I'd like you to start on a small caged quadcopter for light shows at home. We'll sell it through our own web shop, about 30,000 a year, to families and beginners who fly in living rooms and school halls. The lights are why people buy it: colours and patterns that run round the craft and can be seen from every side. It's flown from a 2.4 GHz handset, it has to hold its height by itself, and the pilot must see at a glance which end is the nose. This is a cheap gift, so cost decides the close calls.

Ready to fly, it must fit within 170 mm square and 45 mm high, and weigh no more than 80 g. I want six minutes in the air on a charge, with some climb left as the battery runs down. Charging is from USB, and people should be able to swap in a fresh battery without tools. Nobody should be able to touch a turning propeller from the side or from above. One press must stop everything, even if the software has hung.

Returns are what could sink us. Parcels get thrown about, and children lean on things. Standing on a table, it has to take 20 N from a hand on top of the body and 10 N from a finger on a propeller guard. After a flat fall of half a metre the battery must still be in its place. Worn motors and broken propellers should be replaceable at home with a small screwdriver at most and no soldering, and it should be clear which propeller goes where.

---

**1. Weight and load cases**

I specify 78 g flying mass, which is what my estimates for the separate pieces add up to. I size the lift for the full 80 g, or 20 g a rotor. The other cases are 20 N on the body (5 N a foot), 10 N on a guard, and a half-metre fall (0.08 kg × 9.81 × 0.5 m = 0.39 J).

**2. Four separate guards round a narrow body**

A single ball-shaped cage would protect best, but under a 45 mm height limit it could be only 45 mm across. So each rotor gets its own flat guard, 64 mm across.

Pushing the guards together until they touch would put the axes 64 mm apart. The cell's corner, 21.9 and 10.25 mm from the centre, would then lie 24 mm from a rotor axis, inside the 32 mm guard and in the rotor's wash. With the axes 86 mm apart lengthwise and 82 mm across, that corner is 37 mm away. The craft comes out at 150 × 146 mm.

**3. Direct drive from brushed coreless motors**

Brushless motors last longer but need four speed controllers, which a cheap gift can't carry. I take 8 × 16 mm coreless motors with a 52 mm three-bladed propeller pressed on the shaft. The motor data are estimates. All four axes are alike:

- Hover: about 21,700 rpm, 1.28 mN m and 2.3 A, against a rating of 1.3 mN m at 2.4 A. That is so near the rating that the motors' heat is to be tested.
- Full thrust: 25,000 rpm, 1.7 mN m and 3 A, where the board limits the current. Lift is (25,000/21,700)² = 1.3 times the weight.
- Voltage at full thrust: 1.56 V for speed, 1.11 V in the winding, 0.23 V in the branch and 0.81 V in the common supply, 3.7 V in all. Below that, the reserve shrinks.
- Bearings: the motor's own two sintered bushes.
- Seat: three crush ribs at an estimated 11 N each, on a 4 mm radius with friction of 0.2, hold about 26 mN m.

One reversible motor serves all corners. Two board sockets have crossed poles, so a customer can't order or fit the wrong motor.

**4. Motor pods that are also the legs**

Each motor stands upright in a pod with a soft TPE foot under it, which saves separate legs. A slot and a gap of about 0.5 mm round the upper can let the wash cool the winding, which loses about 2 W in hover (2.3² × 0.37). A latch hooks over the can; a fingernail pulls it back to release the motor.

Pods, struts, guard rims and deck are one ABS moulding, so the rotors stay aligned without joints. Three struts 1.7 mm thick and one 4.3 mm arm carry each pod. The arm has a 2.2 mm channel underneath for the motor's leads.

**5. A clip-on cage: openings against airflow**

A cage moulded with the frame would shut the propeller out, so it is a separate ABS piece held by three barbed fingers. Its bars are 1 to 1.8 mm wide. The blade tips clear the fingers by about 1.5 mm and the rim's wall by 2.5 mm; the blades pass more than 3 mm under the bars.

The openings are a compromise. A honeycomb alone would let a 14 mm ball through. That keeps a palm or a wall off the blades, but not a small finger pushed in on purpose. Children's fingers come first, so two hoops and six arcs part the cells into gaps of at most 4.6 mm. A lid closes the middle, 2.4 mm above the spinner; on a dome 2 mm lower, bars only 0.65 mm above it could sag onto it under a finger. Hoops and arcs cover about another tenth of the rotor's opening. There is little lift to spare, and what they cost is to be measured.

**6. Light in the rim**

One lamp feeding a light guide can't show running patterns. Each rim therefore holds a bought strip of 36 addressable LEDs, 5 mm apart, behind a milky PP ring. The ring is trapped between the frame's lip and the cage's lip and sits 0.35 mm back from them, out of the way of scuffs. The four strips take 0.44 A. Orange propellers mark the nose and white ones the tail.

**7. One cell, low in the middle**

A 750 mAh lithium-polymer cell of 18.8 g gives 0.75 Ah / 7.2 A = 6.2 minutes in hover at 80 g, where the motors are switched on and off and so draw less than 4 × 2.3 A from it. One of 600 mAh would last only 5 minutes. A second cell would take the craft to 97 g, over the limit. The cell comes out through a snap door in the ABS belly and charges outside on a USB lead, so no charger flies. A foam pad stops rattle and leaves room for swelling. The keyed plug goes in one way only.

**8. Electronics, wiring and the stop**

One 0.8 mm FR4 board carries the controller, radio, inertial sensor, barometer and motor switches. Foam keeps the wash off the barometer. The button flips a latch that opens the main switch with no firmware between. A timer on the radio's own packet line resets the same latch once that line has been silent for half a second, so a craft that loses its handset drops. The 31 mm wire aerial is a quarter wave at 2.4 GHz, raised 8.7 mm off the board; its match to the radio needs trimming on the first boards.

Motor leads climb the pod, follow the arm and plug in at the board's ends. Strip leads cross the deck in grooves under the canopy's edge. At full thrust the cell gives 4 × 3 A plus the lights, about 12.5 A. It is rated for 15 A, and so is the fuse. The battery plug carries 9 A steadily and 15 A only in bursts, so full thrust is for short climbs. The controller allows more than 9 A for 2 s in any 20 s, and holds the cell to 9 A for the rest; that this spares the plug, and still holds up 80 g under the closer bars on a low battery, is to be tested.

**Making**

- Lower frame: injection-moulded ABS without slides; the sprue is drilled out of the battery bay's roof.
- Canopy: moulded ABS, sprayed blue-grey.
- Belly, door, cages and button: moulded ABS.
- Diffusers: moulded milky PP. Feet: moulded TPE.
- Propellers: moulded PP, one mould for each hand, run in both colours.
- Foam pads: die cut.
- Flight board: four-layer FR4, etched, placed and reflowed.
- Bought: motors, cell, LED strips, connectors, switch, aerial and ten 1.4 × 4 mm tapping screws.

**Assembly**

1. Thread the leads through the pods, push the motors down until they latch, and snap in the feet.
2. Stick in the LED strips and drop the diffusers over them.
3. Screw down the board and press in its eight plugs.
4. Press on the propellers. One pip on blade and arm means clockwise, two mean anticlockwise.
5. Clip on the cages.
6. Stand the button on its switch and screw the canopy on from below.
7. Screw on the belly and stick in the pad. Join the battery plug outside, lay cell and plug in, and shut the door.

To change a propeller, unclip its cage. To change a motor, also take out the cell, undo the belly's four screws and the canopy's two, unplug the motor, pull its foot and release its latch.

**Check against the brief**

- 170 mm square, 45 mm high: met, 150 × 146 × 40 mm.
- 80 g: not shown yet. I estimate about 78 g as modelled, which is too close to call; the bars still needed under the blades may use up the rest, so it is to be weighed with them, and anything over must come off the mouldings.
- Six minutes: to be tested. At 80 g, hover takes about 7.2 A, so six minutes use 0.72 Ah of the cell's 0.75 Ah. The other 0.03 Ah gives 0.03 × 3600 / (12.5 − 7.2) = 20 s of full thrust. That uses the whole charge, with no reserve, and closer bars that cost over 4% in current would bring it below six minutes.
- Climb on a low battery: to be tested. At 80 g I estimate a lift of 1.3 times the weight at 3.7 V, 1.2 times there with hot windings, and 1.1 times at 3.5 V, also hot, before the closer bars take their share.
- Height hold: to be tested in the rotors' wash.
- Lights from every side: met, as each ring runs round 353° of its rim and its 7° gap faces the hull; how evenly the band glows is to be tested.
- Nose at a glance: met in a lit room, by propeller colour. In the dark the front rings must show it by their own colour, which is left to the firmware.
- No touching the propellers: missed for a finger that curls round the rim. From above, the 4.6 mm gaps and the lid keep small fingers off blades and spinner. The underside is open between the struts and needs bars too, with gaps through which a small screwdriver can free the cage's barbs. The struts stand up to 126° apart, and rings across such gaps would bend up into the blades, so more struts have to be worked out with them, within the 2 g left below 80 g and the lift.
- 20 N on the body: to be tested.
- 10 N on a guard: to be tested. Bars two thirds as deep would reach about 40 MPa, close to ABS's yield, and sag 1.5 mm. I estimate 40 / 1.5² = 18 MPa and 1.5 / 1.5³ = 0.4 mm for these, which stays clear of blades and spinner. A finger rests on at least two bars, so a hoop takes 5 N over 16 mm, or about 19 MPa. A crash or a full hand's weight can break bars and struts. That stays open: crash tests must show which of them to thicken before the moulds are cut, and I have yet to ask whether cages and frames will be sold as spares.
- Half-metre fall: to be tested. I estimate up to 35 N from the cell on the door.
- Rough handling in the post: open. The box has still to be designed so that it keeps loads off the cages, then dropped with the craft inside.
- One-press stop: met in hardware when the craft is within reach; missed in flight until the handset is chosen. One press of its stop button must switch its transmitter off and keep it off; the board's timer then opens the main switch half a second later, even if the firmware has hung.
- Battery swap without tools: no screw holds the door or the cell, but it is to be tested that a fingernail opens the latch and that finger and thumb can part the plug. If not, the latch must be thinner or the plug's grip longer.
- USB charging and handset: open. The charging lead and the handset are to be bought and aren't in the parts list yet.
- Repair at home: one screwdriver is enough, but it is to be tested that a propeller pulls off its shaft before the motor's latch gives way. The pips show the right propeller but can't prevent a wrong one.
- 30,000 a year: every made piece suits moulding, die cutting or board assembly; capacity is to be confirmed.
- Low cost: not costed. Moulds, bought parts and assembly have to be priced before release.

**Fingers under the rim, a stop without its handset**

The bars and struts needed under the blades aren't in the model that follows. They hold up its release and the lower frame's mould. The handset's stop button and the test of the plug's limit hold up the release too, and the lift under the closer bars is to be measured before the cage's mould is cut.

design.py (build123d, millimetres) builds the pieces and their assembly, and ends with product, the parts list, where each made piece names the folder of its shop programs. Its other words: bodies: what moves as one, the first standing still; joins: how the copies of a body hold; joints: a tree, each at 0 in the pose drawn; holds_by: the pair that keeps a setting, or hand, or load; stops: copies that meet at the end of a range; cables: drawn only; order: each copy with the way it comes from, and how far; show: about six seconds of the product at work; yearly: how many are made in a year; spec: the ratings, loads, sizes and flows of such a product; turn: leaves its place by turning; drives: what moves each axis; balances: it walks, flies, swims or balances. Part 1 of 2:

FILE: design.py
"""Caged light-show quadcopter: four coreless motors in slotted pods, lit guard rims, honeycomb cages, arched canopy.
It is flown from a handset and holds its height by itself."""

import functools
import math

from build123d import *


# The nose points to -x, the left side to -y. Azimuths are those of the left side, in degrees from +x about each rotor; the right side mirrors them.
AXIS_X = 43
AXIS_Y = 41  # half the track
WALL, DRAFT, PLAY = 0.9, 1, 0.15  # mouldings hold 0.1
FRONT, REAR = -1, 1
LEFT, RIGHT = -1, 1
CORNERS = [(FRONT, LEFT), (FRONT, RIGHT), (REAR, RIGHT), (REAR, LEFT)]
STRUT_AT = {FRONT: (4, 172, 250), REAR: (62, 184, 296)}
ARM_AT = {FRONT: 78, REAR: 110}  # the inboard strut, which carries the motor's leads
SLOT_AT = {FRONT: 293, REAR: 251}
CAGE_AT = {FRONT: 89, REAR: 40}
LIGHT_AT = {FRONT: 86, REAR: 101}  # where the strip's leads leave the rim

# Guard rim: two dark lips with the light band between them
RIM_R, RIM_IN = 32, 28.45
RIM_Z, BAND_Z, LIP_Z, RIM_TOP = 22.5, 24.8, 26.9, 29
CHANNEL_IN, CHANNEL_OUT, CHANNEL_Z, CHANNEL_TOP = 29.45, 31.05, 23.4, 28
BAND_R, DIFFUSER_IN, DIFFUSER_GAP = 31.65, 30.2, 7
STRIP_Z, STRIP_W, STRIP_T, STRIP_GAP, STRIP_LEDGE = 24.5, 2.7, 0.2, 8, 0.35
LED, LED_H, LED_PITCH, LEDS = 1.1, 0.35, 5, 36  # each lights 5.4 mm of the band
CLIPS, CLIP_W, CLIP_BARB, CLIP_PLAY, CLIP_LEAD, GUIDE_MOUTH = 3, 2.8, 0.45, 0.1, 1.2, 5.6
CLIP_R, CLIP_Z = RIM_IN - CLIP_PLAY, RIM_Z - CLIP_PLAY
GROOVE_W, GROOVE_H, GROOVE_L = 1.4, 1, 3.8  # for the strip's leads

# Cage: a closed middle, six cells round it and twelve legs, on a spherical dome, with hoops that part the cells. The bars grow deeper toward the crown, where a finger bends them most
DOME_TOP, DOME_FOOT, BAR_W, BAR_T, CROWN_T, BAR_ROUND = 38, 30.3, 1.2, 2.1, 2.5, 0.3
CELLS, CELL_R, FORK_R, KNEE_R, KNEE_ANGLE, LEG_ANGLE = 6, 8, 18.2, 24.6, 19, 16.5
MIDDLE_W, SPOKE_W, FORK_ROUND = 1.8, 1.5, 1.6  # in plan
HOOP_W, HOOPS, CELL_ARC = 1, [(12.9, 34.1, 35.9), (18.5, 32.4, 34.2)], (23.8, 30, 31.8, 35)  # radius, bottom, top; the arc's degrees
LID_R, LID_Z, LID_T = 7, 36.2, 1

# Pod and struts. Edges of the struts: radius, height
POD_R, POD_UPPER_R, POD_Z, POD_STEP, POD_TOP, POD_BORE = 5.2, 5.65, 2, 10.3, 19.9, 8.1
AIR_R, AIR_Z = 4.45, 11.4  # the upper bore stands off the can
SLOT_W, SLOT_IN, SLOT_TOP, BRIDGE_W = 2.2, 3.5, 13.8, 5.8
LATCH_W, LATCH_Z, SLIT = 1.9, 15, 1
LATCH_IN, LATCH_TOP, HOOK_R, HOOK_PLAY = 4.55, 21.7, 3.55, 0.3
RIB_AT, RIB_W, RIB_GRIP, RIB_DRAFT = (60, 180, 300), 0.8, 0.07, 0.5  # from the arm; the grip is that at the seat
FOOT_D = 6.8
FOOT_HOLE, FOOT_RING, FOOT_BARB = 5.2, POD_Z + WALL, 0.45  # the motor's plug passes through the hole
STRUT_T, ARM_T, LEAD_SLOT, LEAD_SLOT_TOP = 1.7, 4.3, 2.2, 13.2
PINCH_AT, PINCH_W = (11, 18, 25), 1.45
KEEL_R, KEEL_Z, KEEL_T, KEEL_OFF, KEEL_Y = 18.5, 18.4, 1.05, 1.43, 5
STRUT_LOW = [(4.3, 9.7), (6.5, 10), (9.7, 11.3), (13.7, 14.1), (17.2, 17.2), (20, 19.4), (24.5, 21.6), (29, 22.7)]
STRUT_HIGH = [(4.3, 15.4), (8, 15.7), (12, 17.3), (16, 19.7), (20, 21.7), (24.5, 23), (29, 24.1)]
ARM_LOW = [(4.3, 8.3), (6.5, 8.7), (9.7, 10.6), (13.7, 14), (17.2, 16.7), (21, 18.7), (25, 20), (29, 20.8)]
ARM_ROOF = [*[(r, z - 1.1) for r, z in STRUT_HIGH[1:-1]], (28.5, RIM_Z - 0.05)]

# Motor, size 816
MOTOR_D, MOTOR_L, MOTOR_Z, MOTOR_CAP, SHAFT_D, SHAFT_OUT = 8, 16, 3.85, 0.7, 1, 5.5
TERMINAL_R, TERMINAL_Z = 1.4, 1.9
HOOK_Z = MOTOR_Z + MOTOR_L + HOOK_PLAY

# Propeller. Blade rows: radius, leading and trailing edge across the blade, their heights, thickness
BLADES, HUB_R, HUB_Z, SPINNER_TOP, STEM_D, STEM_Z, PROP_BORE = 3, 3.5, 25.3, 33.8, 3, 21.4, 0.9
BLADE = [(2.2, 1.9, -1.9, 29.7, 26.9, 1.0), (4.5, 2.8, -3.0, 30.2, 26.0, 1.0), (7.5, 3.7, -4.3, 30.0, 25.3, 0.9), (11, 3.9, -4.8, 28.7, 25.0, 0.85), (14.5, 3.6, -4.4, 27.4, 24.9, 0.8),
         (18, 3.2, -3.9, 26.6, 24.9, 0.75), (21.3, 2.7, -3.3, 26.1, 24.9, 0.75), (24, 2.0, -2.5, 25.7, 24.9, 0.75), (25.9, 0.9, -1.4, 25.4, 25.0, 0.75)]
BLADE_EDGE, CAMBER = 0.45, 0.055
PROP_AT = {(FRONT, LEFT): 187, (FRONT, RIGHT): 20, (REAR, RIGHT): 75, (REAR, LEFT): 357}
# Each blade and the arm under it carry the same mark: one pip for clockwise, two for anticlockwise
CLOCKWISE, ANTICLOCKWISE = 1, -1
PIPS, PIP_D, PIP_H, BLADE_PIP_ROWS, ARM_PIP_ROWS = {CLOCKWISE: 1, ANTICLOCKWISE: 2}, 1.2, 0.3, (4, 5), (1, 2)

# Hull, belly and door. Plan corners: x, half width, radius
HULL = [(-40.5, 8.5, 5), (-22, 18, 18), (22, 18, 18), (37.5, 9.7, 5)]
DECK_Z, SEAM_Z, SEAM_CHAMFER, BELLY_Z, DOOR_Z = BAND_Z, 20.7, 0.2, 13.7, 13.4
DECK_END, DECK_END_R = {FRONT: -51, REAR: 46}, 18
DOOR_X1, NOTCH_X, GRIP_X, GRIP_H = 23, 20.3, -22.3, 0.3
DOOR_X0, DOOR_TAB_W, DOOR_TAB_Y, NAIL_W = -32.7, 3, 8, 5
DOOR_LATCH_W, DOOR_LATCH_T, DOOR_LATCH_TOP, DOOR_LATCH_X, DOOR_BARB, DOOR_BARB_RAKE = 9, 1.1, 21.6, 26.7, 0.9, 0.4
VENT_X, VENT_W, VENT_Z = -11, 2.2, 22.7
ROOF_BAR, ROOF_RIM, LEAD_WINDOW_X, LEAD_WINDOW_L, LEAD_WINDOW_W, REST_Y, SKIRT_RIB_Y = 7, 2.2, {FRONT: -36.1, REAR: 30.8}, 2.6, 4.8, 7, 16.05
DOOR_SLOTS, DOOR_SLOT_PITCH, DOOR_RIM_INSET = 7, 5, 1.6
GATE_HOLE = 4  # left where the sprue is drilled out of the bay's roof
CELL_X, CELL_L, CELL_W, CELL_T, CELL_Z = 0.9, 42, 20.5, 10.2, DOOR_Z + WALL  # pouch cell 102040 at its largest, with its protection circuit
CELL_END_PLAY, CELL_PLAY, CELL_SWELL, CELL_STOP_Z = 0.5, 0.3, 0.7, 20.2
BAY_X0, BAY_X1, BAY_ROOF = CELL_X - CELL_L / 2 - CELL_END_PLAY, CELL_X + CELL_L / 2 + CELL_END_PLAY, CELL_Z + CELL_T + CELL_SWELL
PAD_L, PAD_W, PAD_T = 6, 16, 1  # foam over the cell
BOSS_X, BOSS_Y, BOSS_D, BOSS_Z, LUG_W, LUG_T, APRON_T, APRON_H = 12, 12.8, 3.2, 19.7, 5.2, 1, 1.5, 1.45
BOSSES = [(sx * BOSS_X, sy * BOSS_Y) for sx, sy in CORNERS]
SCREW_D, PILOT, SCREW_HOLE, SCREW_L = 1.4, 1.1, 1.7, 4
CANOPY_SCREWS, POST_D, POST_TOP = (-43.2, 39.8), 5, 26.8

# Canopy rows: x, half width of the skirt, of the crease and of the crown, height of the crest
CANOPY = [(-49.3, 3.4, 2.4, 1.6, 28.4), (-47.8, 5.1, 3.6, 2.3, 29.7), (-45.4, 6.5, 4.7, 3.0, 31.1), (-41, 8.0, 5.9, 3.8, 33.0), (-34, 9.9, 7.7, 4.6, 35.1), (-27, 12.7, 8.6, 5.2, 37.0),
          (-20, 15.6, 8.9, 5.6, 38.4), (-12, 17.6, 9.0, 5.9, 39.3), (-4, 17.8, 8.7, 6.0, 39.6), (4, 17.8, 8.0, 6.0, 39.3), (13, 17.4, 7.3, 5.7, 38.2), (23, 14.4, 6.6, 5.1, 36.3),
          (33, 10.0, 5.4, 4.2, 34.1), (39.5, 7.9, 4.6, 3.5, 32.6), (42.6, 6.3, 3.9, 2.8, 31.1), (44.4, 3.8, 2.5, 1.7, 28.4)]
SKIRT_Z, SKIRT_ARCH, ARCH_X, ARCH_W = 26.4, 0.6, 2, 11
CREASE, CROWN, CANOPY_WALL = 0.69, 0.95, 0.95
SCOOP_X, SCOOP_Y, SCOOP_Z, SCOOP_R, SCOOP_L, SCOOP_FALL = -7, 17.85, 37.7, 9, 64, 1.25
PORT_X, PORT_Y, PORT_D = 17.3, 11.8, 1
BUTTON_X, BUTTON_D, BUTTON_Z, BUTTON_FLANGE, BUTTON_TOP, BUTTON_FLOAT = 7, 4.6, 32, 35.1, 38.9, 0.5

# Flight board and what stands on it
BOARD_Z, BOARD_T = 26.5, 0.8  # the aerial's tail is clipped to 0.3, clear of the bay's roof
BOARD_TOP = BOARD_Z + BOARD_T
BOARD = [(-31, 8.9, 1), (-14.5, 14.9, 3), (13.5, 14.9, 3), (25.5, 9.6, 1)]
BOARD_END = {FRONT: BOARD[0][0], REAR: BOARD[-1][0]}
PICO_PITCH, PICO_DEPTH, PICO_H, PICO_FLOOR, PICO_WALL, PICO_BACK = 1.2, 4.5, 1.55, 0.3, 0.3, 0.8  # Molex Pico-EZmate, whose plug is pressed in from above
SOCKET_INSET, MOTOR_SOCKET_Y, LIGHT_SOCKET_PITCH = 0.6, 5.9, 7.3
BT_PITCH, BT_W, BT_DEPTH, BT_H, BT_GRIP = 2, 5.8, 6, 3.6, 5  # BT2.0, the plug of one-cell quadcopters: 9 A, 15 A in bursts
BT_X, BT_Y, BT_Z, CELL_LEAD_Y = -30.8, -1, 20.6, 8.8
PIGTAIL_X, PIGTAIL_Y, PIGTAIL_PITCH, PIGTAIL_SLOT, PIGTAIL_GRIP_Z = -22.15, 9, 2.4, 1.3, 22.4
SWITCH_W, SWITCH_BODY, SWITCH_H, SWITCH_STEM, SWITCH_TRAVEL = 4.5, 3, 7, 2.5, 0.25
AERIAL, AERIAL_D, AERIAL_RISE, AERIAL_RUN, AERIAL_FORK_X = (3.1, -4.7), 0.8, 8.7, 23.3, -12
BARO, FOAM_W, FOAM_T, FOAM_ROUND = (1, 7.5), 5, 3, 1
MOTOR_WIRE, LIGHT_WIRE, CELL_WIRE, BEND = 0.8, 0.5, 1.4, 3.1

UP = (Align.CENTER, Align.CENTER, Align.MIN)
SLOPE = math.tan(math.radians(DRAFT))


def polar(r, angle):
    return r * math.cos(math.radians(angle)), r * math.sin(math.radians(angle))


def corner(end, side, azimuth=0):
    """A rotor's axis on the floor, turned to an azimuth of the left side or to its mirror image."""
    return Location((end * AXIS_X, side * AXIS_Y, 0), (0, 0, -side * azimuth))


def turned(profile, arc=360, rounds=()):
    """A profile of (r, z) turned about z; a part turn lies evenly about +x. rounds: (r, z, radius) of corners."""
    with BuildPart() as body:
        with BuildSketch(Plane.XZ.rotated((0, 0, -arc / 2 if arc < 360 else 0))) as section:
            with BuildLine():
                Polyline(*profile, close=True)
            make_face()
            for r, z, radius in rounds:
                fillet(section.vertices().sort_by_distance((r, z, 0))[0], radius)
        revolve(axis=Axis.Z, revolution_arc=arc)
    return body.part


def block(x0, x1, width, z0, z1, draft=DRAFT, y=0):
    """A block that is x0 to x1 long and so wide at z0, and narrows toward z1."""
    with BuildPart() as body:
        with BuildSketch(Plane.XY.offset(z0)):
            with Locations(((x0 + x1) / 2, y)):
                Rectangle(x1 - x0, width)
        extrude(amount=z1 - z0, taper=draft)
    return body.part


def fin(profile, width, z0, z1, draft=DRAFT):
    """A side profile of (x, z), so wide at z0 and narrowing toward z1."""
    with BuildPart() as body:
        with BuildSketch(Plane.XZ):
            with BuildLine():
                Polyline(*profile, close=True)
            make_face()
        extrude(amount=width, both=True)
        add(block(-60, 60, width, z0, z1, draft), mode=Mode.INTERSECT)
    return body.part


def plan(corners, inset=0):
    """An outline symmetric about y = 0, from its corners (x, half width, radius)."""
    with BuildSketch() as outline:
        with BuildLine():
            Polyline(*[(x, -y) for x, y, _ in corners], *[(x, y) for x, y, _ in corners[::-1]], close=True)
        make_face()
        for x, y, radius in corners:
            fillet([outline.vertices().sort_by_distance((x, s * y, 0))[0] for s in (LEFT, RIGHT)], radius)
        if inset:
            offset(amount=-inset)
    return outline.sketch


def hull_body(inset, z0, z1, draft=DRAFT):
    """The hull's plan, set in at z0 and narrowing toward z1."""
    with BuildPart() as body:
        with BuildSketch(Plane.XY.offset(z0)):
            add(plan(HULL, inset))
        with BuildSketch(Plane.XY.offset(z1)):
            add(plan(HULL, inset + abs(z1 - z0) * math.tan(math.radians(draft))))
        loft(ruled=True)
    return body.part


# ---------------------------------------------------------------- lower frame

def strut(low, thickness):
    """A curved blade from the pod up to the rim."""
    with BuildPart() as blade:
        with BuildSketch(Plane.XZ):
            with BuildLine():
                Spline(*low)
                Spline(*STRUT_HIGH)
                Line(low[0], STRUT_HIGH[0])
                Line(low[-1], STRUT_HIGH[-1])
            make_face()
        extrude(amount=thickness, both=True)
        add(block(0, 40, thickness, low[0][1] - 1, BAND_Z), mode=Mode.INTERSECT)
        fillet(blade.edges().sort_by(SortBy.LENGTH)[-4:], 0.35)
    return blade.part


@functools.cache
def lead_way():
    """The slot up the pod and the channel under the arm, in which the motor's leads lie."""
    with BuildPart() as way:
        with BuildSketch(Plane.XZ):
            with BuildLine():
                Spline(*ARM_ROOF)
                Polyline(ARM_ROOF[-1], (34, ARM_ROOF[-1][1]), (34, 1), (1.5, 1), (1.5, MOTOR_Z + 0.5), (SLOT_IN - 0.2, MOTOR_Z + 0.5), (SLOT_IN - 0.1, LEAD_SLOT_TOP), (POD_UPPER_R + 0.3, LEAD_SLOT_TOP),
                         ARM_ROOF[0])
            make_face()
        extrude(amount=LEAD_SLOT, both=True)
        add(block(0, 40, LEAD_SLOT, 1, BAND_Z, 0.55), mode=Mode.INTERSECT)
        # Pairs of ribs pinch the leads, so that they stay in the channel
        with Locations(*[(r, side * (PINCH_W / 2 + 0.5)) for r in PINCH_AT for side in (LEFT, RIGHT)]):
            Cylinder(0.5, BAND_Z, align=UP, mode=Mode.SUBTRACT)
    return way.part


@functools.cache
def pod_slot():
    """The slot that cools the motor's can. It runs on behind the latch, up to its hook."""
    return fin([(SLOT_IN - 0.2, 1), (7, 1), (7, SLOT_TOP), (LATCH_IN + 0.1, SLOT_TOP), (LATCH_IN, HOOK_Z), (SLOT_IN, HOOK_Z)], SLOT_W, 1, LATCH_TOP, 0.55)


def pip(base, height):
    """A raised dot that stands so high over its sunken base."""
    return Pos(base) * turned([(0, 0), (PIP_D / 2 + height / 10, 0), (PIP_D / 2, height), (0, height)])


def finger_guide(side):
    """One of the two flared ribs that lead a finger of the cage down the rim's inner wall."""
    gap, mouth, top = CLIP_W / 2 + PLAY, GUIDE_MOUTH / 2, CHANNEL_TOP - PLAY
    with BuildPart() as rib:
        with BuildSketch(Plane.YZ.offset(CLIP_R - WALL)):
            with BuildLine():
                Polyline(*[(side * y, z) for y, z in ((gap, RIM_Z + 0.2), (gap + 0.05, BAND_Z), (mouth, top), (mouth + 0.5, top), (mouth + 0.6, RIM_Z + 0.2))], close=True)
            make_face()
        extrude(amount=WALL + 0.4)
        add(turned([(0, RIM_Z), (CLIP_R - WALL + 0.25, RIM_Z), (CLIP_R - WALL + 0.35, CHANNEL_TOP), (0, CHANNEL_TOP)]), mode=Mode.SUBTRACT)
    return rib.part


def along_keel(end, side):
    """The line of an arm's inner wall, which the keel follows."""
    return corner(end, side, ARM_AT[end]) * Pos(0, -end * side * KEEL_OFF)


def keel_notches():
    """Where the keels pass through the belly's wall."""
    return [block(RIM_IN - 2, RIM_R + 3, KEEL_T + 2 * PLAY, KEEL_Z - PLAY, SEAM_Z + 1, -DRAFT).moved(along_keel(*c)) for c in CORNERS]


def vent(side):
    """A notch in the hull's wall, under the canopy's skirt."""
    return block(VENT_X - VENT_W / 2, VENT_X + VENT_W / 2, 3, VENT_Z, DECK_Z + 1, -DRAFT, side * (HULL[1][1] - 0.6))


def crush_rib():
    """A narrow rib up the pod's bore, with a lead-in at its top. Its crest has draft: it grips the can low down, where the slotted pod springs, and only guides it from the band up."""
    crest, root, foot, top = MOTOR_D / 2 - RIB_GRIP, AIR_R + 0.3, MOTOR_Z - 0.2, POD_TOP - 1.6
    return fin([(crest, foot), (root, foot), (root, POD_TOP - 0.1), (crest + (top - foot) * math.tan(math.radians(RIB_DRAFT)), top)], RIB_W, foot, POD_TOP, 0.6)


def motor_latch():
    """A tongue on a flared root, with a hook that has a lead-in above and is square below."""
    back, root = LATCH_IN - 0.1, LATCH_Z - 0.5
    with BuildPart() as latch:
        with BuildSketch(Plane.YZ.offset(LATCH_IN + 0.1)):
            with Locations((0, LATCH_Z + SLIT / 2)):
                Trapezoid(LATCH_W + 1.4 * SLIT, 1.4 * SLIT, 60)
        extrude(amount=WALL)
        add(fin([(back, root), (POD_UPPER_R + 0.1, root), (POD_UPPER_R + 0.1, LATCH_Z), (LATCH_IN + WALL + 0.12, LATCH_Z + 0.4), (LATCH_IN + WALL - 0.05, LATCH_TOP),
                 (LATCH_IN - 0.25, LATCH_TOP), (HOOK_R, HOOK_Z + 0.3), (HOOK_R, HOOK_Z), (back, HOOK_Z)], LATCH_W, root, LATCH_TOP, 0.55))
    return latch.part


def clip_places(end):
    return [Rotation(0, 0, CAGE_AT[end] + 360 * k / CLIPS) for k in range(CLIPS)]


@functools.cache
def guard(end):
    """One corner of the lower frame about its rotor's axis: the rim's channel, the struts and the pod."""
    bore, hole, ledge = POD_BORE / 2, FOOT_HOLE / 2, FOOT_HOLE / 2 + FOOT_BARB + 0.1
    shelf = CHANNEL_IN + STRIP_LEDGE
    with BuildPart() as part:
        # The cage's barbs catch under the inner wall's edge at any angle; the strip stands on a shelf behind that wall
        add(turned([(RIM_IN, RIM_Z), (RIM_R - 0.04, RIM_Z), (RIM_R, BAND_Z), (CHANNEL_OUT + 0.04, BAND_Z), (CHANNEL_OUT, CHANNEL_Z), (shelf + 0.02, CHANNEL_Z), (shelf, STRIP_Z), (CHANNEL_IN, STRIP_Z),
                    (CHANNEL_IN - 0.06, CHANNEL_TOP), (RIM_IN + 0.07, CHANNEL_TOP)], rounds=[(RIM_R, RIM_Z, 0.5)]))
        # Guides clock the cage
        with Locations(*clip_places(end)):
            add([finger_guide(side) for side in (LEFT, RIGHT)])
        # A key stands in the diffuser's gap and keeps its ends off the strip's leads; it is level with the deck, and steps down beside the strip
        with Locations(Rotation(0, 0, LIGHT_AT[end])):
            add([block(r, CHANNEL_OUT + 0.4, 3.3, CHANNEL_Z - 0.2, top) for r, top in ((shelf - 0.1, STRIP_Z - 0.1), (DIFFUSER_IN, BAND_Z))])
        add(turned([(0, POD_Z), (POD_R - 0.13, POD_Z), (POD_R, POD_STEP), (POD_UPPER_R, POD_STEP), (POD_UPPER_R - 0.17, POD_TOP), (0, POD_TOP)], rounds=[(POD_R, POD_Z, 1.3)]))
        with Locations(*[Rotation(0, 0, a) for a in STRUT_AT[end]]):
            add(strut(STRUT_LOW, STRUT_T))
        with Locations(Rotation(0, 0, ARM_AT[end])):
            add(strut(ARM_LOW, ARM_T))
            add(block(RIM_IN - 0.7, RIM_R - 0.2, ARM_T - 0.5, SEAM_Z + 0.05, RIM_Z + 0.3, 0))
            # A gusset blends the arm's root into the pod
            add(fin([(POD_R - 0.5, LATCH_Z), (POD_UPPER_R + 1.6, LATCH_Z), (POD_UPPER_R + 0.3, LATCH_Z + 1), (POD_R - 0.5, LATCH_Z + 3.4)], ARM_T - 1.2, LATCH_Z, POD_TOP))
        # A raised band bridges the slot
        with Locations(Rotation(0, 0, SLOT_AT[end])):
            add(block(bore - 0.3, POD_UPPER_R + 0.2, BRIDGE_W, POD_STEP, LATCH_Z))
        # The seat for the 816 motor, 8 x 16 over its cap, whether that is stepped or flush; the gap through which the wash cools the can; the ring behind which the foot's barb catches
        add(turned([(0, 0), (hole + 0.2, 0), (hole + 0.2, POD_Z), (hole, POD_Z + 0.2), (hole, FOOT_RING), (ledge - 0.02, FOOT_RING), (ledge, MOTOR_Z), (bore, MOTOR_Z), (bore + 0.1, AIR_Z - 0.7),
                    (AIR_R, AIR_Z), (AIR_R + 0.12, POD_TOP), (0, POD_TOP)]), mode=Mode.SUBTRACT)
        # Three crush ribs centre and grip the can
        with Locations(*[Rotation(0, 0, ARM_AT[end] + a) for a in RIB_AT]):
            add(crush_rib())
        # A latch rises from the band between two slits and hooks over the motor; a nail pulls it back
        with Locations(Rotation(0, 0, SLOT_AT[end])):
            add(block(bore - 1, 7, LATCH_W + 2 * SLIT, LATCH_Z, LATCH_TOP, -DRAFT), mode=Mode.SUBTRACT)
            add(motor_latch())
            add([pod_slot(), block(hole - 0.5, SLOT_IN, SLOT_W + 0.3, FOOT_RING, MOTOR_Z + 0.1, -DRAFT)], mode=Mode.SUBTRACT)
    return part.part


@functools.cache
def hull():
    """The middle of the lower frame: deck, side wall, the roof of the cell's bay and the bosses."""
    under = DECK_Z - WALL
    with BuildPart() as part:
        # The deck runs on to nose and tail, where a curved lip blends it into the rims
        with Locations(*[(x + end * DECK_END_R, 0, RIM_Z + 0.6) for end, x in DECK_END.items()]):
            Cylinder(DECK_END_R + 1, DECK_Z - RIM_Z - 0.6, align=UP)
        add(block(DECK_END[FRONT] - 6, DECK_END[REAR] + 6, 25, DECK_Z, under, 0))
        add(block(DECK_END[FRONT] - 6, DECK_END[REAR] + 6, 25, DECK_Z, RIM_Z, 0), mode=Mode.INTERSECT)
        with Locations(*[(x + end * DECK_END_R, 0, RIM_Z) for end, x in DECK_END.items()]):
            Cylinder(DECK_END_R, 5, align=UP, mode=Mode.SUBTRACT)
        add(hull_body(0, DECK_Z, SEAM_Z))
        add(hull_body(1.1, under, SEAM_Z - 1, -DRAFT), mode=Mode.SUBTRACT)
        # At each end a keel runs from arm to arm and carries the landing's load across the hull
        for end in (FRONT, REAR):
            start = along_keel(end, LEFT)
            reach = (-KEEL_Y - start.position.Y) / math.sin(math.radians(ARM_AT[end]))
            with Locations(start, along_keel(end, RIGHT)):
                add(fin([(KEEL_R, KEEL_Z - 0.8), (KEEL_R + 4, KEEL_Z), (reach, KEEL_Z), (reach, under + 0.2), (RIM_IN + 1, under + 0.2), (RIM_IN, RIM_Z - 0.3), (KEEL_R, KEEL_Z + 1)], KEEL_T, under + 0.2, KEEL_Z - 1, 0.6))
            x = (start * Pos(reach, 0)).position.X
            add(block(x - KEEL_T / 2 - 0.1, x + KEEL_T / 2 + 0.1, 2 * KEEL_Y + 1, under + 0.2, KEEL_Z, 0.6))
        with Locations(*[corner(*c) * Pos(0, 0, RIM_Z + 0.6) for c in CORNERS]):
            Cylinder(RIM_R - 0.5, 5, align=UP, mode=Mode.SUBTRACT)
        # The cell's bay. Its front wall leads the cell in and parts it from the pocket in which the plug lies
        add(block(BAY_X0 - WALL, BAY_X1 + 1, CELL_W + 2.6, DECK_Z - 0.2, BAY_ROOF + WALL))
        add(block(BAY_X0, BAY_X1, CELL_W + 2 * CELL_PLAY + 0.1, under - 1, BAY_ROOF), mode=Mode.SUBTRACT)
        add(fin([(BAY_X0 - 1, DECK_Z), (BAY_X0 - 0.92, CELL_STOP_Z), (BAY_X0 - 0.45, CELL_STOP_Z), (BAY_X0 - 0.04, CELL_STOP_Z + 1), (BAY_X0 + 0.02, DECK_Z)], CELL_W + 2, DECK_Z, CELL_STOP_Z))
        # A cheek beside that wall grips the pigtail below its solder joints
        cheek = PIGTAIL_X - PIGTAIL_SLOT / 2
        add(block(cheek - 1, cheek, 3 * PIGTAIL_PITCH, DECK_Z, PIGTAIL_GRIP_Z, 0.55, PIGTAIL_Y - PIGTAIL_PITCH / 2))
        # Windows that lighten the deck and pass the plugs, and the slot into which the pigtail is slid
        with BuildSketch(Plane.XY.offset(under - 0.1)):
            Circle(GATE_HOLE / 2)
            for x0, x1 in ((BAY_X0 + ROOF_RIM, -ROOF_BAR / 2), (ROOF_BAR / 2, BAY_X1 - ROOF_RIM)):
                with Locations(((x0 + x1) / 2, 0)):
                    RectangleRounded(x1 - x0, CELL_W - 2 * ROOF_RIM, 2)
            with Locations(*[(LEAD_WINDOW_X[end], side * MOTOR_SOCKET_Y) for end, side in CORNERS]):
                RectangleRounded(LEAD_WINDOW_L, LEAD_WINDOW_W, 0.6)
            with Locations((cheek + PIGTAIL_SLOT - BT_DEPTH / 2, -REST_Y / 2)):
                RectangleRounded(BT_DEPTH, 2 * REST_Y, 0.5)
            with Locations((PIGTAIL_X, PIGTAIL_Y - 1.5 * PIGTAIL_PITCH)):
                SlotOverall(5 * PIGTAIL_PITCH - PIGTAIL_SLOT / 2, PIGTAIL_SLOT, rotation=90)
        extrude(amount=3, mode=Mode.SUBTRACT)
        # Grooves pinch the strips' leads where the canopy's skirt comes down over them
        with Locations(*[corner(end, side, LIGHT_AT[end]) for end, side in CORNERS]):
            add([block(RIM_R + 0.2, RIM_R + 0.2 + GROOVE_L, WALL, DECK_Z - 0.2, DECK_Z + GROOVE_H, 0, side * (GROOVE_W + WALL) / 2) for side in (LEFT, RIGHT)])
        # Each boss takes a screw of the board from above and one of the belly from below
        with Locations(*BOSSES):
            add(turned([(0, BOSS_Z), (BOSS_D / 2 - 0.25, BOSS_Z), (BOSS_D / 2 - 0.05, BOSS_Z + 0.3), (BOSS_D / 2 + 0.05, DECK_Z), (BOSS_D / 2, BOARD_Z), (0, BOARD_Z)]))
            Cylinder(PILOT / 2, 2 * BOARD_Z + 2, mode=Mode.SUBTRACT)
        # Rests under the board's ends and ribs that locate the canopy's skirt
        with Locations(*[(BOARD_END[end] - end * 1.5, side * REST_Y, DECK_Z - 0.2) for end, side in CORNERS]):
            Cone(0.8, 0.75, BOARD_Z - DECK_Z + 0.2, align=UP)
        for side in (LEFT, RIGHT):
            add(block(-5, 5, 1, DECK_Z - 0.2, DECK_Z + 1, 3, side * SKIRT_RIB_Y))
            add(vent(side), mode=Mode.SUBTRACT)
        # Hollow posts sink the heads of the canopy's screws and centre its bosses
        with Locations(*[(x, 0) for x in CANOPY_SCREWS]):
            add(turned([(0, under), (POST_D / 2 + 0.05, under), (POST_D / 2, POST_TOP + 0.5), (BOSS_D / 2 + 0.25, POST_TOP + 0.5), (BOSS_D / 2 + 0.05, POST_TOP), (0, POST_TOP)]))
            add(turned([(0, under), (POST_D / 2 - WALL, under), (POST_D / 2 - WALL - 0.05, POST_TOP - WALL), (SCREW_HOLE / 2, POST_TOP - WALL), (SCREW_HOLE / 2, POST_TOP), (0, POST_TOP)]), mode=Mode.SUBTRACT)
    return part.part


@functools.cache
def make_lower_frame():
    with BuildPart() as frame:
        add(hull())
        for end in (FRONT, REAR):
            left = guard(end).moved(corner(end, LEFT))
            add([left, left.mirror(Plane.XZ)])
        for end, side in CORNERS:
            with Locations(corner(end, side, ARM_AT[end])):
                add(lead_way(), mode=Mode.SUBTRACT)
                add([pip((STRUT_HIGH[k][0], 0, STRUT_HIGH[k][1] - 0.5), 0.5 + 1.5 * PIP_H) for k in ARM_PIP_ROWS[:PIPS[end * side]]])
    return frame.part


# ---------------------------------------------------------------- cage, light band, foot

def dome(crown, foot):
    """The cage's dome, so far under its outer face at the crown and at the foot, down to the light band."""
    rise = DOME_TOP - crown - RIM_TOP + foot
    radius = (DOME_FOOT ** 2 + rise ** 2) / (2 * rise)
    height = lambda r: DOME_TOP - crown - radius + math.sqrt(radius ** 2 - r * r)
    edge = CHANNEL_OUT + foot / 5
    with BuildPart() as body:
        with BuildSketch(Plane.XZ):
            with BuildLine():
                ThreePointArc((0, height(0)), (edge / 2, height(edge / 2)), (edge, height(edge)))
                Polyline((edge, height(edge)), (edge, BAND_Z), (0, BAND_Z), (0, height(0)))
            make_face()
        revolve(axis=Axis.Z)
    return body.part


def hoop(r, low, top, arc=360):
    """A thin ring across the cage's cells, or an arc of one about +x."""
    half = HOOP_W / 2
    return turned([(r - half, low), (r + half, low), (r + half - 0.03, top), (r - half + 0.03, top)], arc)


def finger_window():
    """The opening in the cage's ring, and the room under it, through which a barb is moulded."""
    return fin([(CLIP_R - 0.2, RIM_TOP + 1), (CLIP_R - 0.2, CLIP_Z - 0.2), (CLIP_R + 1.05, CLIP_Z - 0.2), (CLIP_R + 1.15, RIM_TOP + 1)], CLIP_W, RIM_TOP + 1, CLIP_Z - CLIP_LEAD)


def opening(corners, bars, radii):
    """A cell of the cage, from the corners of its bars' centre lines, anticlockwise: each side is set in by half its bar, and each corner rounded."""
    sides = [(Vector(*a), (Vector(*b) - Vector(*a)).normalized()) for a, b in zip(corners, corners[1:] + corners[:1])]
    lines = [Axis(at + Vector(-way.Y, way.X) * bar / 2, way) for (at, way), bar in zip(sides, bars)]
    points = [lines[k - 1].intersect(lines[k]) for k in range(len(lines))]
    with BuildSketch() as cell:
        Polygon(*points, align=None)
        for point, radius in zip(points, radii):
            fillet(cell.vertices().sort_by_distance(point)[0], radius)
    return cell.sketch


@functools.cache
def make_cage():
    step, tip = 360 / CELLS, CLIP_Z - CLIP_LEAD
    knee = lambda a: polar(KNEE_R, a)
    foot = lambda a: polar(RIM_R + 3, a)
    middle = opening([polar(CELL_R, step * k) for k in range(CELLS)], [MIDDLE_W] * CELLS, [FORK_ROUND] * CELLS)
    honey = opening([polar(CELL_R, 0), polar(FORK_R, 0), knee(KNEE_ANGLE), knee(step - KNEE_ANGLE), polar(FORK_R, step), polar(CELL_R, step)],
                    [SPOKE_W, BAR_W, BAR_W, BAR_W, SPOKE_W, MIDDLE_W], [FORK_ROUND] * CELLS)
    wide = opening([polar(FORK_R, 0), knee(-KNEE_ANGLE), foot(-LEG_ANGLE), foot(LEG_ANGLE), knee(KNEE_ANGLE)], [BAR_W] * 5, [FORK_ROUND] * 5)
    narrow = opening([knee(KNEE_ANGLE), foot(LEG_ANGLE), foot(step - LEG_ANGLE), knee(step - KNEE_ANGLE)], [BAR_W] * 4, [FORK_ROUND / 2] * 4)
    with BuildPart() as cage:
        add(dome(0, 0))
        add(dome(CROWN_T, BAR_T), mode=Mode.SUBTRACT)
        with BuildSketch():
            add(middle)
            with PolarLocations(0, CELLS):
                add([honey, wide, narrow])
        extrude(amount=DOME_TOP + 1, mode=Mode.SUBTRACT)
        crown = cage.faces().filter_by(GeomType.SPHERE).sort_by(lambda face: face.bounding_box().max.Z)[-1]
        fillet([edge for edge in crown.edges() if math.hypot((edge @ 0.5).X, (edge @ 0.5).Y) < CHANNEL_OUT - 0.5], BAR_ROUND)
        Cylinder(RIM_R, CHANNEL_TOP + 0.1, align=UP, mode=Mode.SUBTRACT)
        # Hoops and arcs part the cells, so that a child's finger can't pass, and a lid closes the middle over the spinner
        for ring in HOOPS:
            add(hoop(*ring))
        with PolarLocations(0, CELLS):
            add(hoop(*CELL_ARC))
        add(turned([(0, LID_Z), (LID_R, LID_Z), (LID_R, LID_Z + LID_T), (0, LID_Z + LID_T)]))
        add(turned([(RIM_IN + 0.06, CHANNEL_TOP), (CHANNEL_OUT, CHANNEL_TOP), (CHANNEL_OUT + 0.04, LIP_Z), (RIM_R, LIP_Z), (RIM_R - 0.04, RIM_TOP), (RIM_IN + 0.08, RIM_TOP)],
                   rounds=[(RIM_R, RIM_TOP, 0.5)]))
        # Three barbed fingers hang inside the rim and catch under its edge; a nail pushes them in from below
        with PolarLocations(0, CLIPS):
            add(block(CLIP_R - WALL - 0.1, RIM_IN + 0.8, CLIP_W + 2.4, CHANNEL_TOP, RIM_TOP))
            add(finger_window(), mode=Mode.SUBTRACT)
            add(fin([(CLIP_R - WALL - 0.08, RIM_TOP), (CLIP_R - 0.07, RIM_TOP), (CLIP_R, CLIP_Z), (RIM_IN + CLIP_BARB, CLIP_Z), (RIM_IN + CLIP_BARB, CLIP_Z - 0.2), (CLIP_R - 0.1, tip), (CLIP_R - WALL + 0.02, tip)],
                    CLIP_W, RIM_TOP + 1, tip))
    return cage.part


@functools.cache
def make_diffuser():
    """An open ring: its band lies between the lips, its back reaches into both. The gap, on -x, passes the strip's leads."""
    back, low, high, top = CHANNEL_OUT - 0.12, BAND_Z - 0.5, LIP_Z + 0.45, LIP_Z - PLAY
    return turned([(DIFFUSER_IN, low), (back - 0.02, low), (back, BAND_Z), (BAND_R, BAND_Z), (BAND_R - 0.04, top), (back, top), (back - 0.02, high), (DIFFUSER_IN, high)], 360 - DIFFUSER_GAP)


@functools.cache
def make_led_strip():
    """The strip as it lies round the rim's inner wall; its pads are on +x"""
    r = CHANNEL_IN + 0.02
    step = math.degrees(LED_PITCH / (r + STRIP_T / 2))
    with BuildPart() as strip:
        with Locations(Rotation(0, 0, 180 - STRIP_GAP)):
            add(turned([(r, STRIP_Z), (r + STRIP_T, STRIP_Z), (r + STRIP_T, STRIP_Z + STRIP_W), (r, STRIP_Z + STRIP_W)], 360 - STRIP_GAP))
        with Locations((0, 0, STRIP_Z + STRIP_W / 2)):
            with PolarLocations(r + STRIP_T + LED_H / 2 - 0.05, LEDS, step / 2, LEDS * step):
                Box(LED_H + 0.1, LED, LED)
    return strip.part


@functools.cache
def make_foot():
    """A soft pad with a barbed sleeve that snaps into the pod; the sleeve's gap, on +x, passes the motor's leads."""
    neck, barb, catch, top = FOOT_HOLE / 2 + 0.04, FOOT_HOLE / 2 + FOOT_BARB, FOOT_RING + PLAY, MOTOR_Z - PLAY
    with BuildPart() as foot:
        add(turned([(0, 0), (FOOT_D / 2 - 0.15, 0), (FOOT_D / 2, POD_Z), (neck, POD_Z), (neck, catch), (barb, catch), (barb, catch + 0.15), (neck - 0.15, top), (TERMINAL_R + 0.35, top),
                    (TERMINAL_R + 0.3, POD_Z - 0.5), (0, POD_Z - 0.5)], rounds=[(FOOT_D / 2, 0, 1.3)]))
        add(block(0, FOOT_D, LEAD_SLOT - 0.2, POD_Z, MOTOR_Z, -DRAFT), mode=Mode.SUBTRACT)
    return foot.part


# ---------------------------------------------------------------- propellers and motors

def camber_line(row, u):
    """The middle of a blade's section, from the trailing edge (u = 0) to the leading edge (u = 1)."""
    r, lead, trail, lead_z, trail_z, _ = row
    return Vector(r, trail + (lead - trail) * u, trail_z + (lead_z - trail_z) * u + 4 * CAMBER * (lead - trail) * u * (1 - u))


def propeller_body(pips):
    """Three anticlockwise blades of about 27 mm pitch on a ball-nosed hub, cored out round the stem that grips the shaft."""
    sections = []
    for row in BLADE:
        steep = math.hypot(1, (row[3] - row[4]) / (row[1] - row[2]))
        skin = lambda way: [camber_line(row, u) + Vector(0, 0, way * steep * t / 2) for u, t in ((0, BLADE_EDGE), (0.5, row[5]), (1, BLADE_EDGE))]
        top, bottom = skin(1), skin(-1)
        with BuildLine() as section:
            Spline(*top)
            Line(top[-1], bottom[-1])
            Spline(*bottom[::-1])
            Line(bottom[0], top[0])
        sections.append(Face(section.wire()))
    with BuildPart() as blade:
        loft(sections)
        add([pip(camber_line(BLADE[k], 0.5), BLADE[k][5] / 2 + PIP_H) for k in BLADE_PIP_ROWS[:pips]])
    equator, shaft_top = SPINNER_TOP - HUB_R, MOTOR_Z + MOTOR_L + SHAFT_OUT
    with BuildPart() as propeller:
        with BuildSketch(Plane.XZ):
            with BuildLine():
                Polyline((0, SPINNER_TOP), (0, HUB_Z), (HUB_R, HUB_Z), (HUB_R, equator))
                RadiusArc((HUB_R, equator), (0, SPINNER_TOP), -HUB_R)
            make_face()
        revolve(axis=Axis.Z)
        with PolarLocations(0, BLADES):
            add(blade.part)
        add(turned([(0, HUB_Z - 1), (HUB_R - 0.75, HUB_Z - 1), (HUB_R - 0.95, equator + 0.6), (1.5, equator + 1.9), (0, equator + 1.9)]), mode=Mode.SUBTRACT)
        add(turned([(0, STEM_Z), (STEM_D / 2 - 0.2, STEM_Z), (STEM_D / 2 - 0.05, equator + 2.2), (0, equator + 2.2)]))
        # The bore for the 1 mm shaft is six-sided: its flats crush like a knurl, and the hub stretches only 5%
        with BuildSketch(Plane.XY.offset(STEM_Z)):
            RegularPolygon(PROP_BORE / 2, 6, major_radius=False)
        extrude(amount=shaft_top - STEM_Z, mode=Mode.SUBTRACT)
        with Locations((0, 0, STEM_Z)):
            Cone(SHAFT_D / 2 + 0.2, PROP_BORE / 2 - 0.05, 0.4, align=UP, mode=Mode.SUBTRACT)
    return propeller.part


@functools.cache
def make_propeller_ccw():
    return propeller_body(PIPS[ANTICLOCKWISE])


@functools.cache
def make_propeller_cw():
    with BuildPart() as propeller:
        add(propeller_body(PIPS[CLOCKWISE]))
        mirror(about=Plane.XZ, mode=Mode.REPLACE)
    return propeller.part


@functools.cache
def make_motor_can():
    """The drawn can with its magnet, which stands inside the winding and carries the two sintered bushes"""
    r, z0, z1, bush = MOTOR_D / 2, MOTOR_Z + MOTOR_CAP, MOTOR_Z + MOTOR_L, SHAFT_D / 2 + 0.02
    return turned([(r - 0.5, z0), (r, z0), (r, z1), (1.2, z1), (1.2, z1 + 0.5), (bush, z1 + 0.5), (bush, z1 - 1.5), (0.8, z1 - 1.5), (0.8, z0 + 5), (bush, z0 + 5), (bush, z0 + 3.5), (2.8, z0 + 3.5),
                   (2.8, z1 - 0.6), (r - 0.5, z1 - 0.6)], rounds=[(r, z1, 0.3)])


@functools.cache
def make_motor_cap():
    """The brush cap, whose edge shows under the can, with the boss from which the leads leave."""
    r, z = MOTOR_D / 2, MOTOR_Z + MOTOR_CAP
    return turned([(0, TERMINAL_Z), (TERMINAL_R, TERMINAL_Z), (TERMINAL_R, MOTOR_Z), (r - 0.5, MOTOR_Z), (r - 0.5, z + 1.6), (1, z + 1.6), (1, z), (0, z)])


@functools.cache
def make_motor_rotor():
    """Shaft, commutator and the self-supporting winding"""
    r, z, top = SHAFT_D / 2, MOTOR_Z + MOTOR_CAP, MOTOR_Z + MOTOR_L
    return turned([(0, z + 0.05), (0.8, z + 0.05), (0.8, z + 2.4), (3.35, z + 2.4), (3.35, top - 1.2), (3, top - 1.2), (3, z + 3.2), (0.9, z + 3.2), (0.9, z + 3.45), (r, z + 3.45),
                   (r, top + SHAFT_OUT - 0.15), (r - 0.15, top + SHAFT_OUT), (0, top + SHAFT_OUT)])


# ---------------------------------------------------------------- canopy

def canopy_row(x):
    """The canopy's sizes at x, on a smooth curve through its rows."""
    rates = [[(v - u) / (b[0] - a[0]) for u, v in zip(a, b)] for a, b in zip(CANOPY, CANOPY[1:])]
    slopes = [rates[0], *([2 * p * q / (p + q) if p * q > 0 else 0 for p, q in zip(a, b)] for a, b in zip(rates, rates[1:])), rates[-1]]
    k = max(0, min(sum(row[0] <= x for row in CANOPY) - 1, len(CANOPY) - 2))
    h = CANOPY[k + 1][0] - CANOPY[k][0]
    t = (x - CANOPY[k][0]) / h
    return [(1 + 2 * t) * (1 - t) ** 2 * a + t * (1 - t) ** 2 * h * p + t * t * (3 - 2 * t) * b + t * t * (t - 1) * h * q for a, b, p, q in zip(CANOPY[k], CANOPY[k + 1], slopes[k], slopes[k + 1])]


def scoop(depth):
    """The barrel that hollows the canopy's right flank."""
    with BuildPart() as barrel:
        with BuildSketch():
            with BuildLine():
                r, end = SCOOP_R + depth, SCOOP_L / 2
                ThreePointArc((-end, r - SCOOP_FALL), (0, r), (end, r - SCOOP_FALL))
                Polyline((end, r - SCOOP_FALL), (end, 0), (-end, 0), (-end, r - SCOOP_FALL))
            make_face()
        revolve(axis=Axis.X)
    return barrel.part.moved(Location((SCOOP_X, SCOOP_Y, SCOOP_Z)))


@functools.cache
def canopy_body(depth=0.0):
    """The canopy as a solid, so far inside its skin: skirt, shoulders, spine and crown, less the two scoops."""
    first, last, count, sections = CANOPY[0][0] + depth, CANOPY[-1][0] - depth, 25, []
    for k in range(count):
        x = first + (last - first) * (0.35 * k / (count - 1) + 0.65 * (1 - math.cos(math.pi * k / (count - 1))) / 2)
        _, skirt, crease, crown, crest = canopy_row(x)
        ahead, behind = canopy_row(x + 0.2), canopy_row(x - 0.2)
        dy, dz = (depth * min(math.hypot(1, (ahead[i] - behind[i]) / 0.4), 1.4) for i in (1, 4))
        rise, floor, shoulder = crest - SKIRT_Z, DECK_Z - depth, SKIRT_Z + SKIRT_ARCH * math.exp(-((x - ARCH_X) / ARCH_W) ** 2)
        a, b = Vector(x, skirt - dy, floor), Vector(x, skirt - dy - (shoulder - floor) * SLOPE * 1.5, shoulder - 0.4 * dz)
        c, d = Vector(x, crease - 0.8 * dy, SKIRT_Z + CREASE * rise - 0.62 * dz), Vector(x, crown - 0.55 * dy, SKIRT_Z + CROWN * rise - 0.97 * dz)
        bulge = lambda p, q, part: (p + q) / 2 + Vector(0, (q - p).Z, -(q - p).Y) * part
        flip = lambda p: Vector(p.X, -p.Y, p.Z)
        with BuildLine() as section:
            Line(flip(a), a)
            Line(a, b)
            Spline(b, bulge(b, c, 0.05), c)
            Spline(c, bulge(c, d, 0.05), d)
            Spline(d, (x, 0, crest - dz), flip(d))
            Spline(flip(d), flip(bulge(c, d, 0.05)), flip(c))
            Spline(flip(c), flip(bulge(b, c, 0.05)), flip(b))
            Line(flip(b), flip(a))
        sections.append(Face(section.wire()))
    with BuildPart() as body:
        loft(sections)
        add([scoop(depth), scoop(depth).mirror(Plane.XZ)], mode=Mode.SUBTRACT)
    return body.part


def skirt_notches():
    """The ways of the strips' leads under the canopy's skirt"""
    return [block(RIM_R - 0.5, RIM_R + GROOVE_L, GROOVE_W + 2 * WALL + 3 * PLAY, DECK_Z - 0.5, DECK_Z + GROOVE_H + PLAY).moved(corner(end, side, LIGHT_AT[end])) for end, side in CORNERS]


@functools.cache
def make_canopy():
    with BuildPart() as inside:
        # Screw bosses at nose and tail, and the collar round the button
        with Locations(*[(x, 0, POST_TOP) for x in CANOPY_SCREWS]):
            Cone(BOSS_D / 2 - 0.1, BOSS_D / 2, 7, align=UP)
        with Locations((BUTTON_X, 0, BUTTON_FLANGE + WALL + BUTTON_FLOAT)):
            Cone(BUTTON_D / 2 + 1.1, BUTTON_D / 2 + 1.2, 4, align=UP)
        # A fork comes down over the aerial and steadies it
        y, z, gap = AERIAL[1], BOARD_TOP + AERIAL_RISE, AERIAL_D / 2 + 0.1
        with BuildSketch(Plane.YZ.offset(AERIAL_FORK_X - WALL / 2)):
            with BuildLine():
                Polyline((y - 4, z - 1.6), (y - gap - 0.8, z - 1.6), (y - gap - 0.02, z - 0.4), (y - gap, z + gap), (y + gap, z + gap), (y + gap + 0.02, z - 0.4), (y + gap + 0.8, z - 1.6),
                         (y + gap + 1.4, z - 1.6), (y + gap + 1.5, z + 4), (y - 4, z + 4), close=True)
            make_face()
        extrude(amount=WALL)
        add(canopy_body(CANOPY_WALL / 2), mode=Mode.INTERSECT)
    with BuildPart() as canopy:
        add(canopy_body())
        add(canopy_body(CANOPY_WALL), mode=Mode.SUBTRACT)
        add(inside.part)
        for x in CANOPY_SCREWS:
            with Locations((x, 0, POST_TOP)):
                Cylinder(PILOT / 2, canopy_row(x)[4] - 1.05 - POST_TOP, align=UP, mode=Mode.SUBTRACT)
        with Locations((BUTTON_X, 0, BUTTON_FLANGE)):
            Cylinder(BUTTON_D / 2 + 0.25, 6, align=UP, mode=Mode.SUBTRACT)
        # A small port in each shoulder lets the barometer breathe
        with Locations(*[(PORT_X, side * PORT_Y, SKIRT_Z) for side in (LEFT, RIGHT)]):
            Cylinder(PORT_D / 2, 8, align=UP, mode=Mode.SUBTRACT)
        add(skirt_notches(), mode=Mode.SUBTRACT)
    return canopy.part

@functools.cache
def make_button():
    """A hollow cap, flush with the crown. It floats between the switch's stem and the canopy, so that no sum of tolerances presses the switch"""
    r, bore, seat = BUTTON_D / 2, SWITCH_STEM / 2 + 0.1, BOARD_TOP + SWITCH_H
    return turned([(bore + 0.25, BUTTON_Z), (r + 0.1, BUTTON_Z), (r + 0.16, BUTTON_FLANGE), (r + 0.9, BUTTON_FLANGE), (r + 0.9, BUTTON_FLANGE + WALL), (r, BUTTON_FLANGE + WALL), (r - 0.04, BUTTON_TOP), (0, BUTTON_TOP),
                   (0, BUTTON_TOP - 1.2), (bore - 0.56, BUTTON_TOP - 1.2), (bore - 0.5, seat), (bore, seat), (bore, BUTTON_Z + 0.3)], rounds=[(r, BUTTON_TOP, 0.4)])


# ---------------------------------------------------------------- belly, door and cell

@functools.cache
def make_belly():
    floor, opening = BELLY_Z + WALL, (DOOR_X0 - PLAY, DOOR_X1 + PLAY)
    with BuildPart() as belly:
        add(hull_body(0.08, SEAM_Z, BELLY_Z, 2))
        fillet(belly.edges().group_by(Axis.Z)[0], 1)
        chamfer(belly.edges().group_by(Axis.Z)[-1], SEAM_CHAMFER)
        add(hull_body(1.2, SEAM_Z, floor, 2), mode=Mode.SUBTRACT)
        # The door's opening, with notches for its latch and for the nail that opens it
        add(block(*opening, 50, BELLY_Z - 1, DOOR_Z + WALL, 0), mode=Mode.SUBTRACT)
        with BuildPart(mode=Mode.SUBTRACT):
            add(hull_body(1.2, SEAM_Z, BELLY_Z, 2))
            add(block(*opening, 50, BELLY_Z, SEAM_Z, 0), mode=Mode.INTERSECT)
        add(block(DOOR_X1, DOOR_LATCH_X + PLAY, DOOR_LATCH_W + 0.4, BELLY_Z - 1, floor + 1, 0), mode=Mode.SUBTRACT)
        with Locations((DOOR_LATCH_X - 0.2, 0, floor)):
            Cylinder(NAIL_W / 2, 3, mode=Mode.SUBTRACT)
        add(keel_notches(), mode=Mode.SUBTRACT)
        # Lugs, each with a socket for a boss of the frame and an apron that keeps the cell off the screw's head
        for x, y in BOSSES:
            inner, outer = CELL_W / 2 + CELL_PLAY, HULL[1][1] - 0.7
            add(block(x - LUG_W / 2, x + LUG_W / 2, outer - inner, BOSS_Z - LUG_T, BOSS_Z + 0.5, 0, math.copysign((inner + outer) / 2, y)))
            add(block(x - LUG_W / 2, x + LUG_W / 2, APRON_T, BOSS_Z - LUG_T - APRON_H, BOSS_Z - LUG_T, 0, math.copysign(inner + APRON_T / 2, y)))
        with Locations(*[(x, y, BOSS_Z) for x, y in BOSSES]):
            Cylinder(BOSS_D / 2 + 0.1, 1, align=UP, mode=Mode.SUBTRACT)
            Cylinder(SCREW_HOLE / 2, 4, mode=Mode.SUBTRACT)
        with Locations(*[(x, y, BELLY_Z) for x, y in BOSSES]):
            Cylinder(BOSS_D / 2 - 0.1, BOSS_Z - LUG_T - BELLY_Z, align=UP, mode=Mode.SUBTRACT)
    return belly.part


@functools.cache
def make_door():
    """The belly's floor under the cell and its plug: two tabs at the front, a U-shaped spring latch at the rear."""
    top, catch, x, tip, t, crest = DOOR_Z + WALL, BELLY_Z + WALL + PLAY, DOOR_X1 - 0.25, DOOR_LATCH_X, DOOR_LATCH_T, DOOR_LATCH_TOP
    bow, rim, back = crest - 1.2 * t, BOSS_Z - LUG_T - PLAY, DOOR_X1 - WALL
    post = [(DOOR_X0 + 0.1, catch), (DOOR_X0 + 0.1, top - 0.2), (DOOR_X0 + 1.3, top - 0.2), (DOOR_X0 + 1.25, catch + WALL)]
    with BuildPart() as door:
        add(hull_body(0.3, top, DOOR_Z, 2))
        fillet(door.edges().group_by(Axis.Z)[0], 0.5)
        add(block(DOOR_X0, DOOR_X1, 50, DOOR_Z - 1, top + 1, 0), mode=Mode.INTERSECT)
        # A rim runs from each tab along the side, under the belly's lugs, and across to the latch, where it leads the cell in. It keeps the door flat in a hard landing
        with BuildPart():
            add(hull_body(DOOR_RIM_INSET, top, rim))
            add(block(DOOR_X0 + 0.1, DOOR_X1, 50, top, rim), mode=Mode.INTERSECT)
            with BuildPart(mode=Mode.SUBTRACT) as tray:
                add(hull_body(DOOR_RIM_INSET + WALL + 0.08, top, rim, -DRAFT))
                add(fin([(DOOR_X0 - 1, top), (back, top), (back + 0.03, rim - 0.6), (back + 0.35, rim), (DOOR_X0 - 1, rim)], 50, top, rim), mode=Mode.INTERSECT)
                fillet(tray.edges().group_by(Axis.Z)[0], WALL / 2)
        # A grip rib across it, and nail notches in its edges
        add(block(GRIP_X - 0.5, GRIP_X + 0.5, 2 * HULL[1][1] - 3, DOOR_Z + 0.1, DOOR_Z - GRIP_H, 15))
        for side in (LEFT, RIGHT):
            add(block(NOTCH_X - 0.5, NOTCH_X + 0.5, 4, DOOR_Z, top, 0, side * HULL[1][1]), mode=Mode.SUBTRACT)
        # Slots that cool the cell
        with BuildSketch(Plane.XY.offset(DOOR_Z)):
            with Locations((CELL_X, 0)):
                with GridLocations(DOOR_SLOT_PITCH, 1, DOOR_SLOTS, 1):
                    SlotOverall(13, 1.8, rotation=90)
        extrude(amount=WALL, mode=Mode.SUBTRACT)
        # Latch and tabs; each tab's post reaches out to the rim. The barb is raked, so that it bears with its tip and doesn't cam out when the latch leans under load
        add(fin([(x, DOOR_Z), (x + t, DOOR_Z), (x + t + 0.15, bow - 0.45), (x + t + 0.6, bow), (tip - t - 0.6, bow), (tip - t - 0.15, bow - 0.45), (tip - t, DOOR_Z), (tip, DOOR_Z),
                 (tip, catch + DOOR_BARB_RAKE), (tip + DOOR_BARB, catch), (tip + DOOR_BARB, catch + 0.3), (tip, catch + 2.2), (tip - 0.1, crest - t), (tip - 1.1, crest), (x + 1.1, crest), (x + 0.15, crest - t)],
                DOOR_LATCH_W, DOOR_Z, crest))
        for side in (LEFT, RIGHT):
            with Locations((0, side * DOOR_TAB_Y)):
                add(fin([*post, (DOOR_X0 - 1.6, catch + WALL), (DOOR_X0 - 1.6, catch + 0.3), (DOOR_X0 - 1, catch)], DOOR_TAB_W, DOOR_Z, BOSS_Z))
                add(fin([*post, (DOOR_X0 + 0.12, catch + WALL)], DOOR_TAB_W - 0.6, DOOR_Z, BOSS_Z).moved(Pos(0, side * DOOR_TAB_W / 2)))
    return door.part


@functools.cache
def make_battery():
    """Pouch cell 102040; its protection circuit lies under the tape at the front end, where its lead leaves"""
    with BuildPart() as cell:
        Box(CELL_L, CELL_W, CELL_T, align=UP)
        fillet(cell.edges().filter_by(Axis.X), 1.5)
        chamfer(cell.faces().sort_by(Axis.X)[-1].edges(), 0.5)
    return cell.part


@functools.cache
def make_cell_pad():
    """Self-adhesive foam under the bay's roof. The cell squeezes it by a third, so that it doesn't rattle and has room to swell"""
    with BuildPart() as pad:
        with BuildSketch():
            RectangleRounded(PAD_L, PAD_W, FOAM_ROUND)
        extrude(amount=PAD_T)
    return pad.part


# ---------------------------------------------------------------- board and electrics

@functools.cache
def make_board():
    with BuildPart() as board:
        with BuildSketch():
            add(plan(BOARD))
            with Locations(*BOSSES):
                Circle(SCREW_HOLE / 2, mode=Mode.SUBTRACT)
        extrude(amount=BOARD_T)
    return board.part


def socket(poles):
    """A Pico-EZmate socket, open above and toward +x, where the leads leave at x = 0. The plug fits one way only."""
    width = PICO_PITCH * poles + 1.8
    with BuildPart() as housing:
        add(block(-PICO_DEPTH, 0, width, 0, PICO_H, 0))
        add(block(PICO_BACK - PICO_DEPTH, -PICO_WALL, width - 2 * PICO_WALL, PICO_FLOOR, PICO_H, 0), mode=Mode.SUBTRACT)
        add(block(-PICO_WALL, 0, PICO_PITCH * poles, PICO_FLOOR, PICO_H, 0), mode=Mode.SUBTRACT)
    return housing.part


def plug(poles):
    width = PICO_PITCH * poles + 1.8
    with BuildPart() as housing:
        add(block(PICO_BACK - PICO_DEPTH - 0.01, 0.01 - PICO_WALL, width - 2 * PICO_WALL + 0.02, PICO_FLOOR, PICO_H, 0))
        chamfer(housing.edges().group_by(Axis.Z)[0], 0.15)
        add(block(-PICO_WALL, 0, PICO_PITCH * poles - 0.1, PICO_FLOOR, PICO_H, 0))
    return housing.part


def make_motor_socket():
    return socket(2)


def make_motor_plug():
    return plug(2)


def make_light_socket():
    return socket(3)


def make_light_plug():
    return plug(3)


def make_battery_socket():
    """Its mouth is at x = 0 facing +x, with the keyway that lets the plug in one way only."""
    with BuildPart() as housing:
        add(block(-BT_DEPTH, 0, BT_W, 0, BT_H, 0))
        add(block(-BT_DEPTH / 2, 0, BT_W - 1, 0.5, BT_H - 0.5, 0), mode=Mode.SUBTRACT)
        add(block(-BT_DEPTH / 2, 0, 1, BT_H - 1, BT_H, 0), mode=Mode.SUBTRACT)
    return housing.part


def make_battery_plug():
    """The plug on the cell's lead, with a body for finger and thumb."""
    with BuildPart() as housing:
        add(block(-BT_DEPTH / 2, 0, BT_W - 0.98, 0.49, BT_H - 0.49, 0))
        add(block(-BT_DEPTH / 2 + 0.3, 0, 0.9, BT_H - 1, BT_H - 0.1, 0))
        chamfer(housing.faces().sort_by(Axis.X)[0].edges(), 0.2)
        add(block(0, BT_GRIP, BT_W, 0, BT_H, 0))
    return housing.part
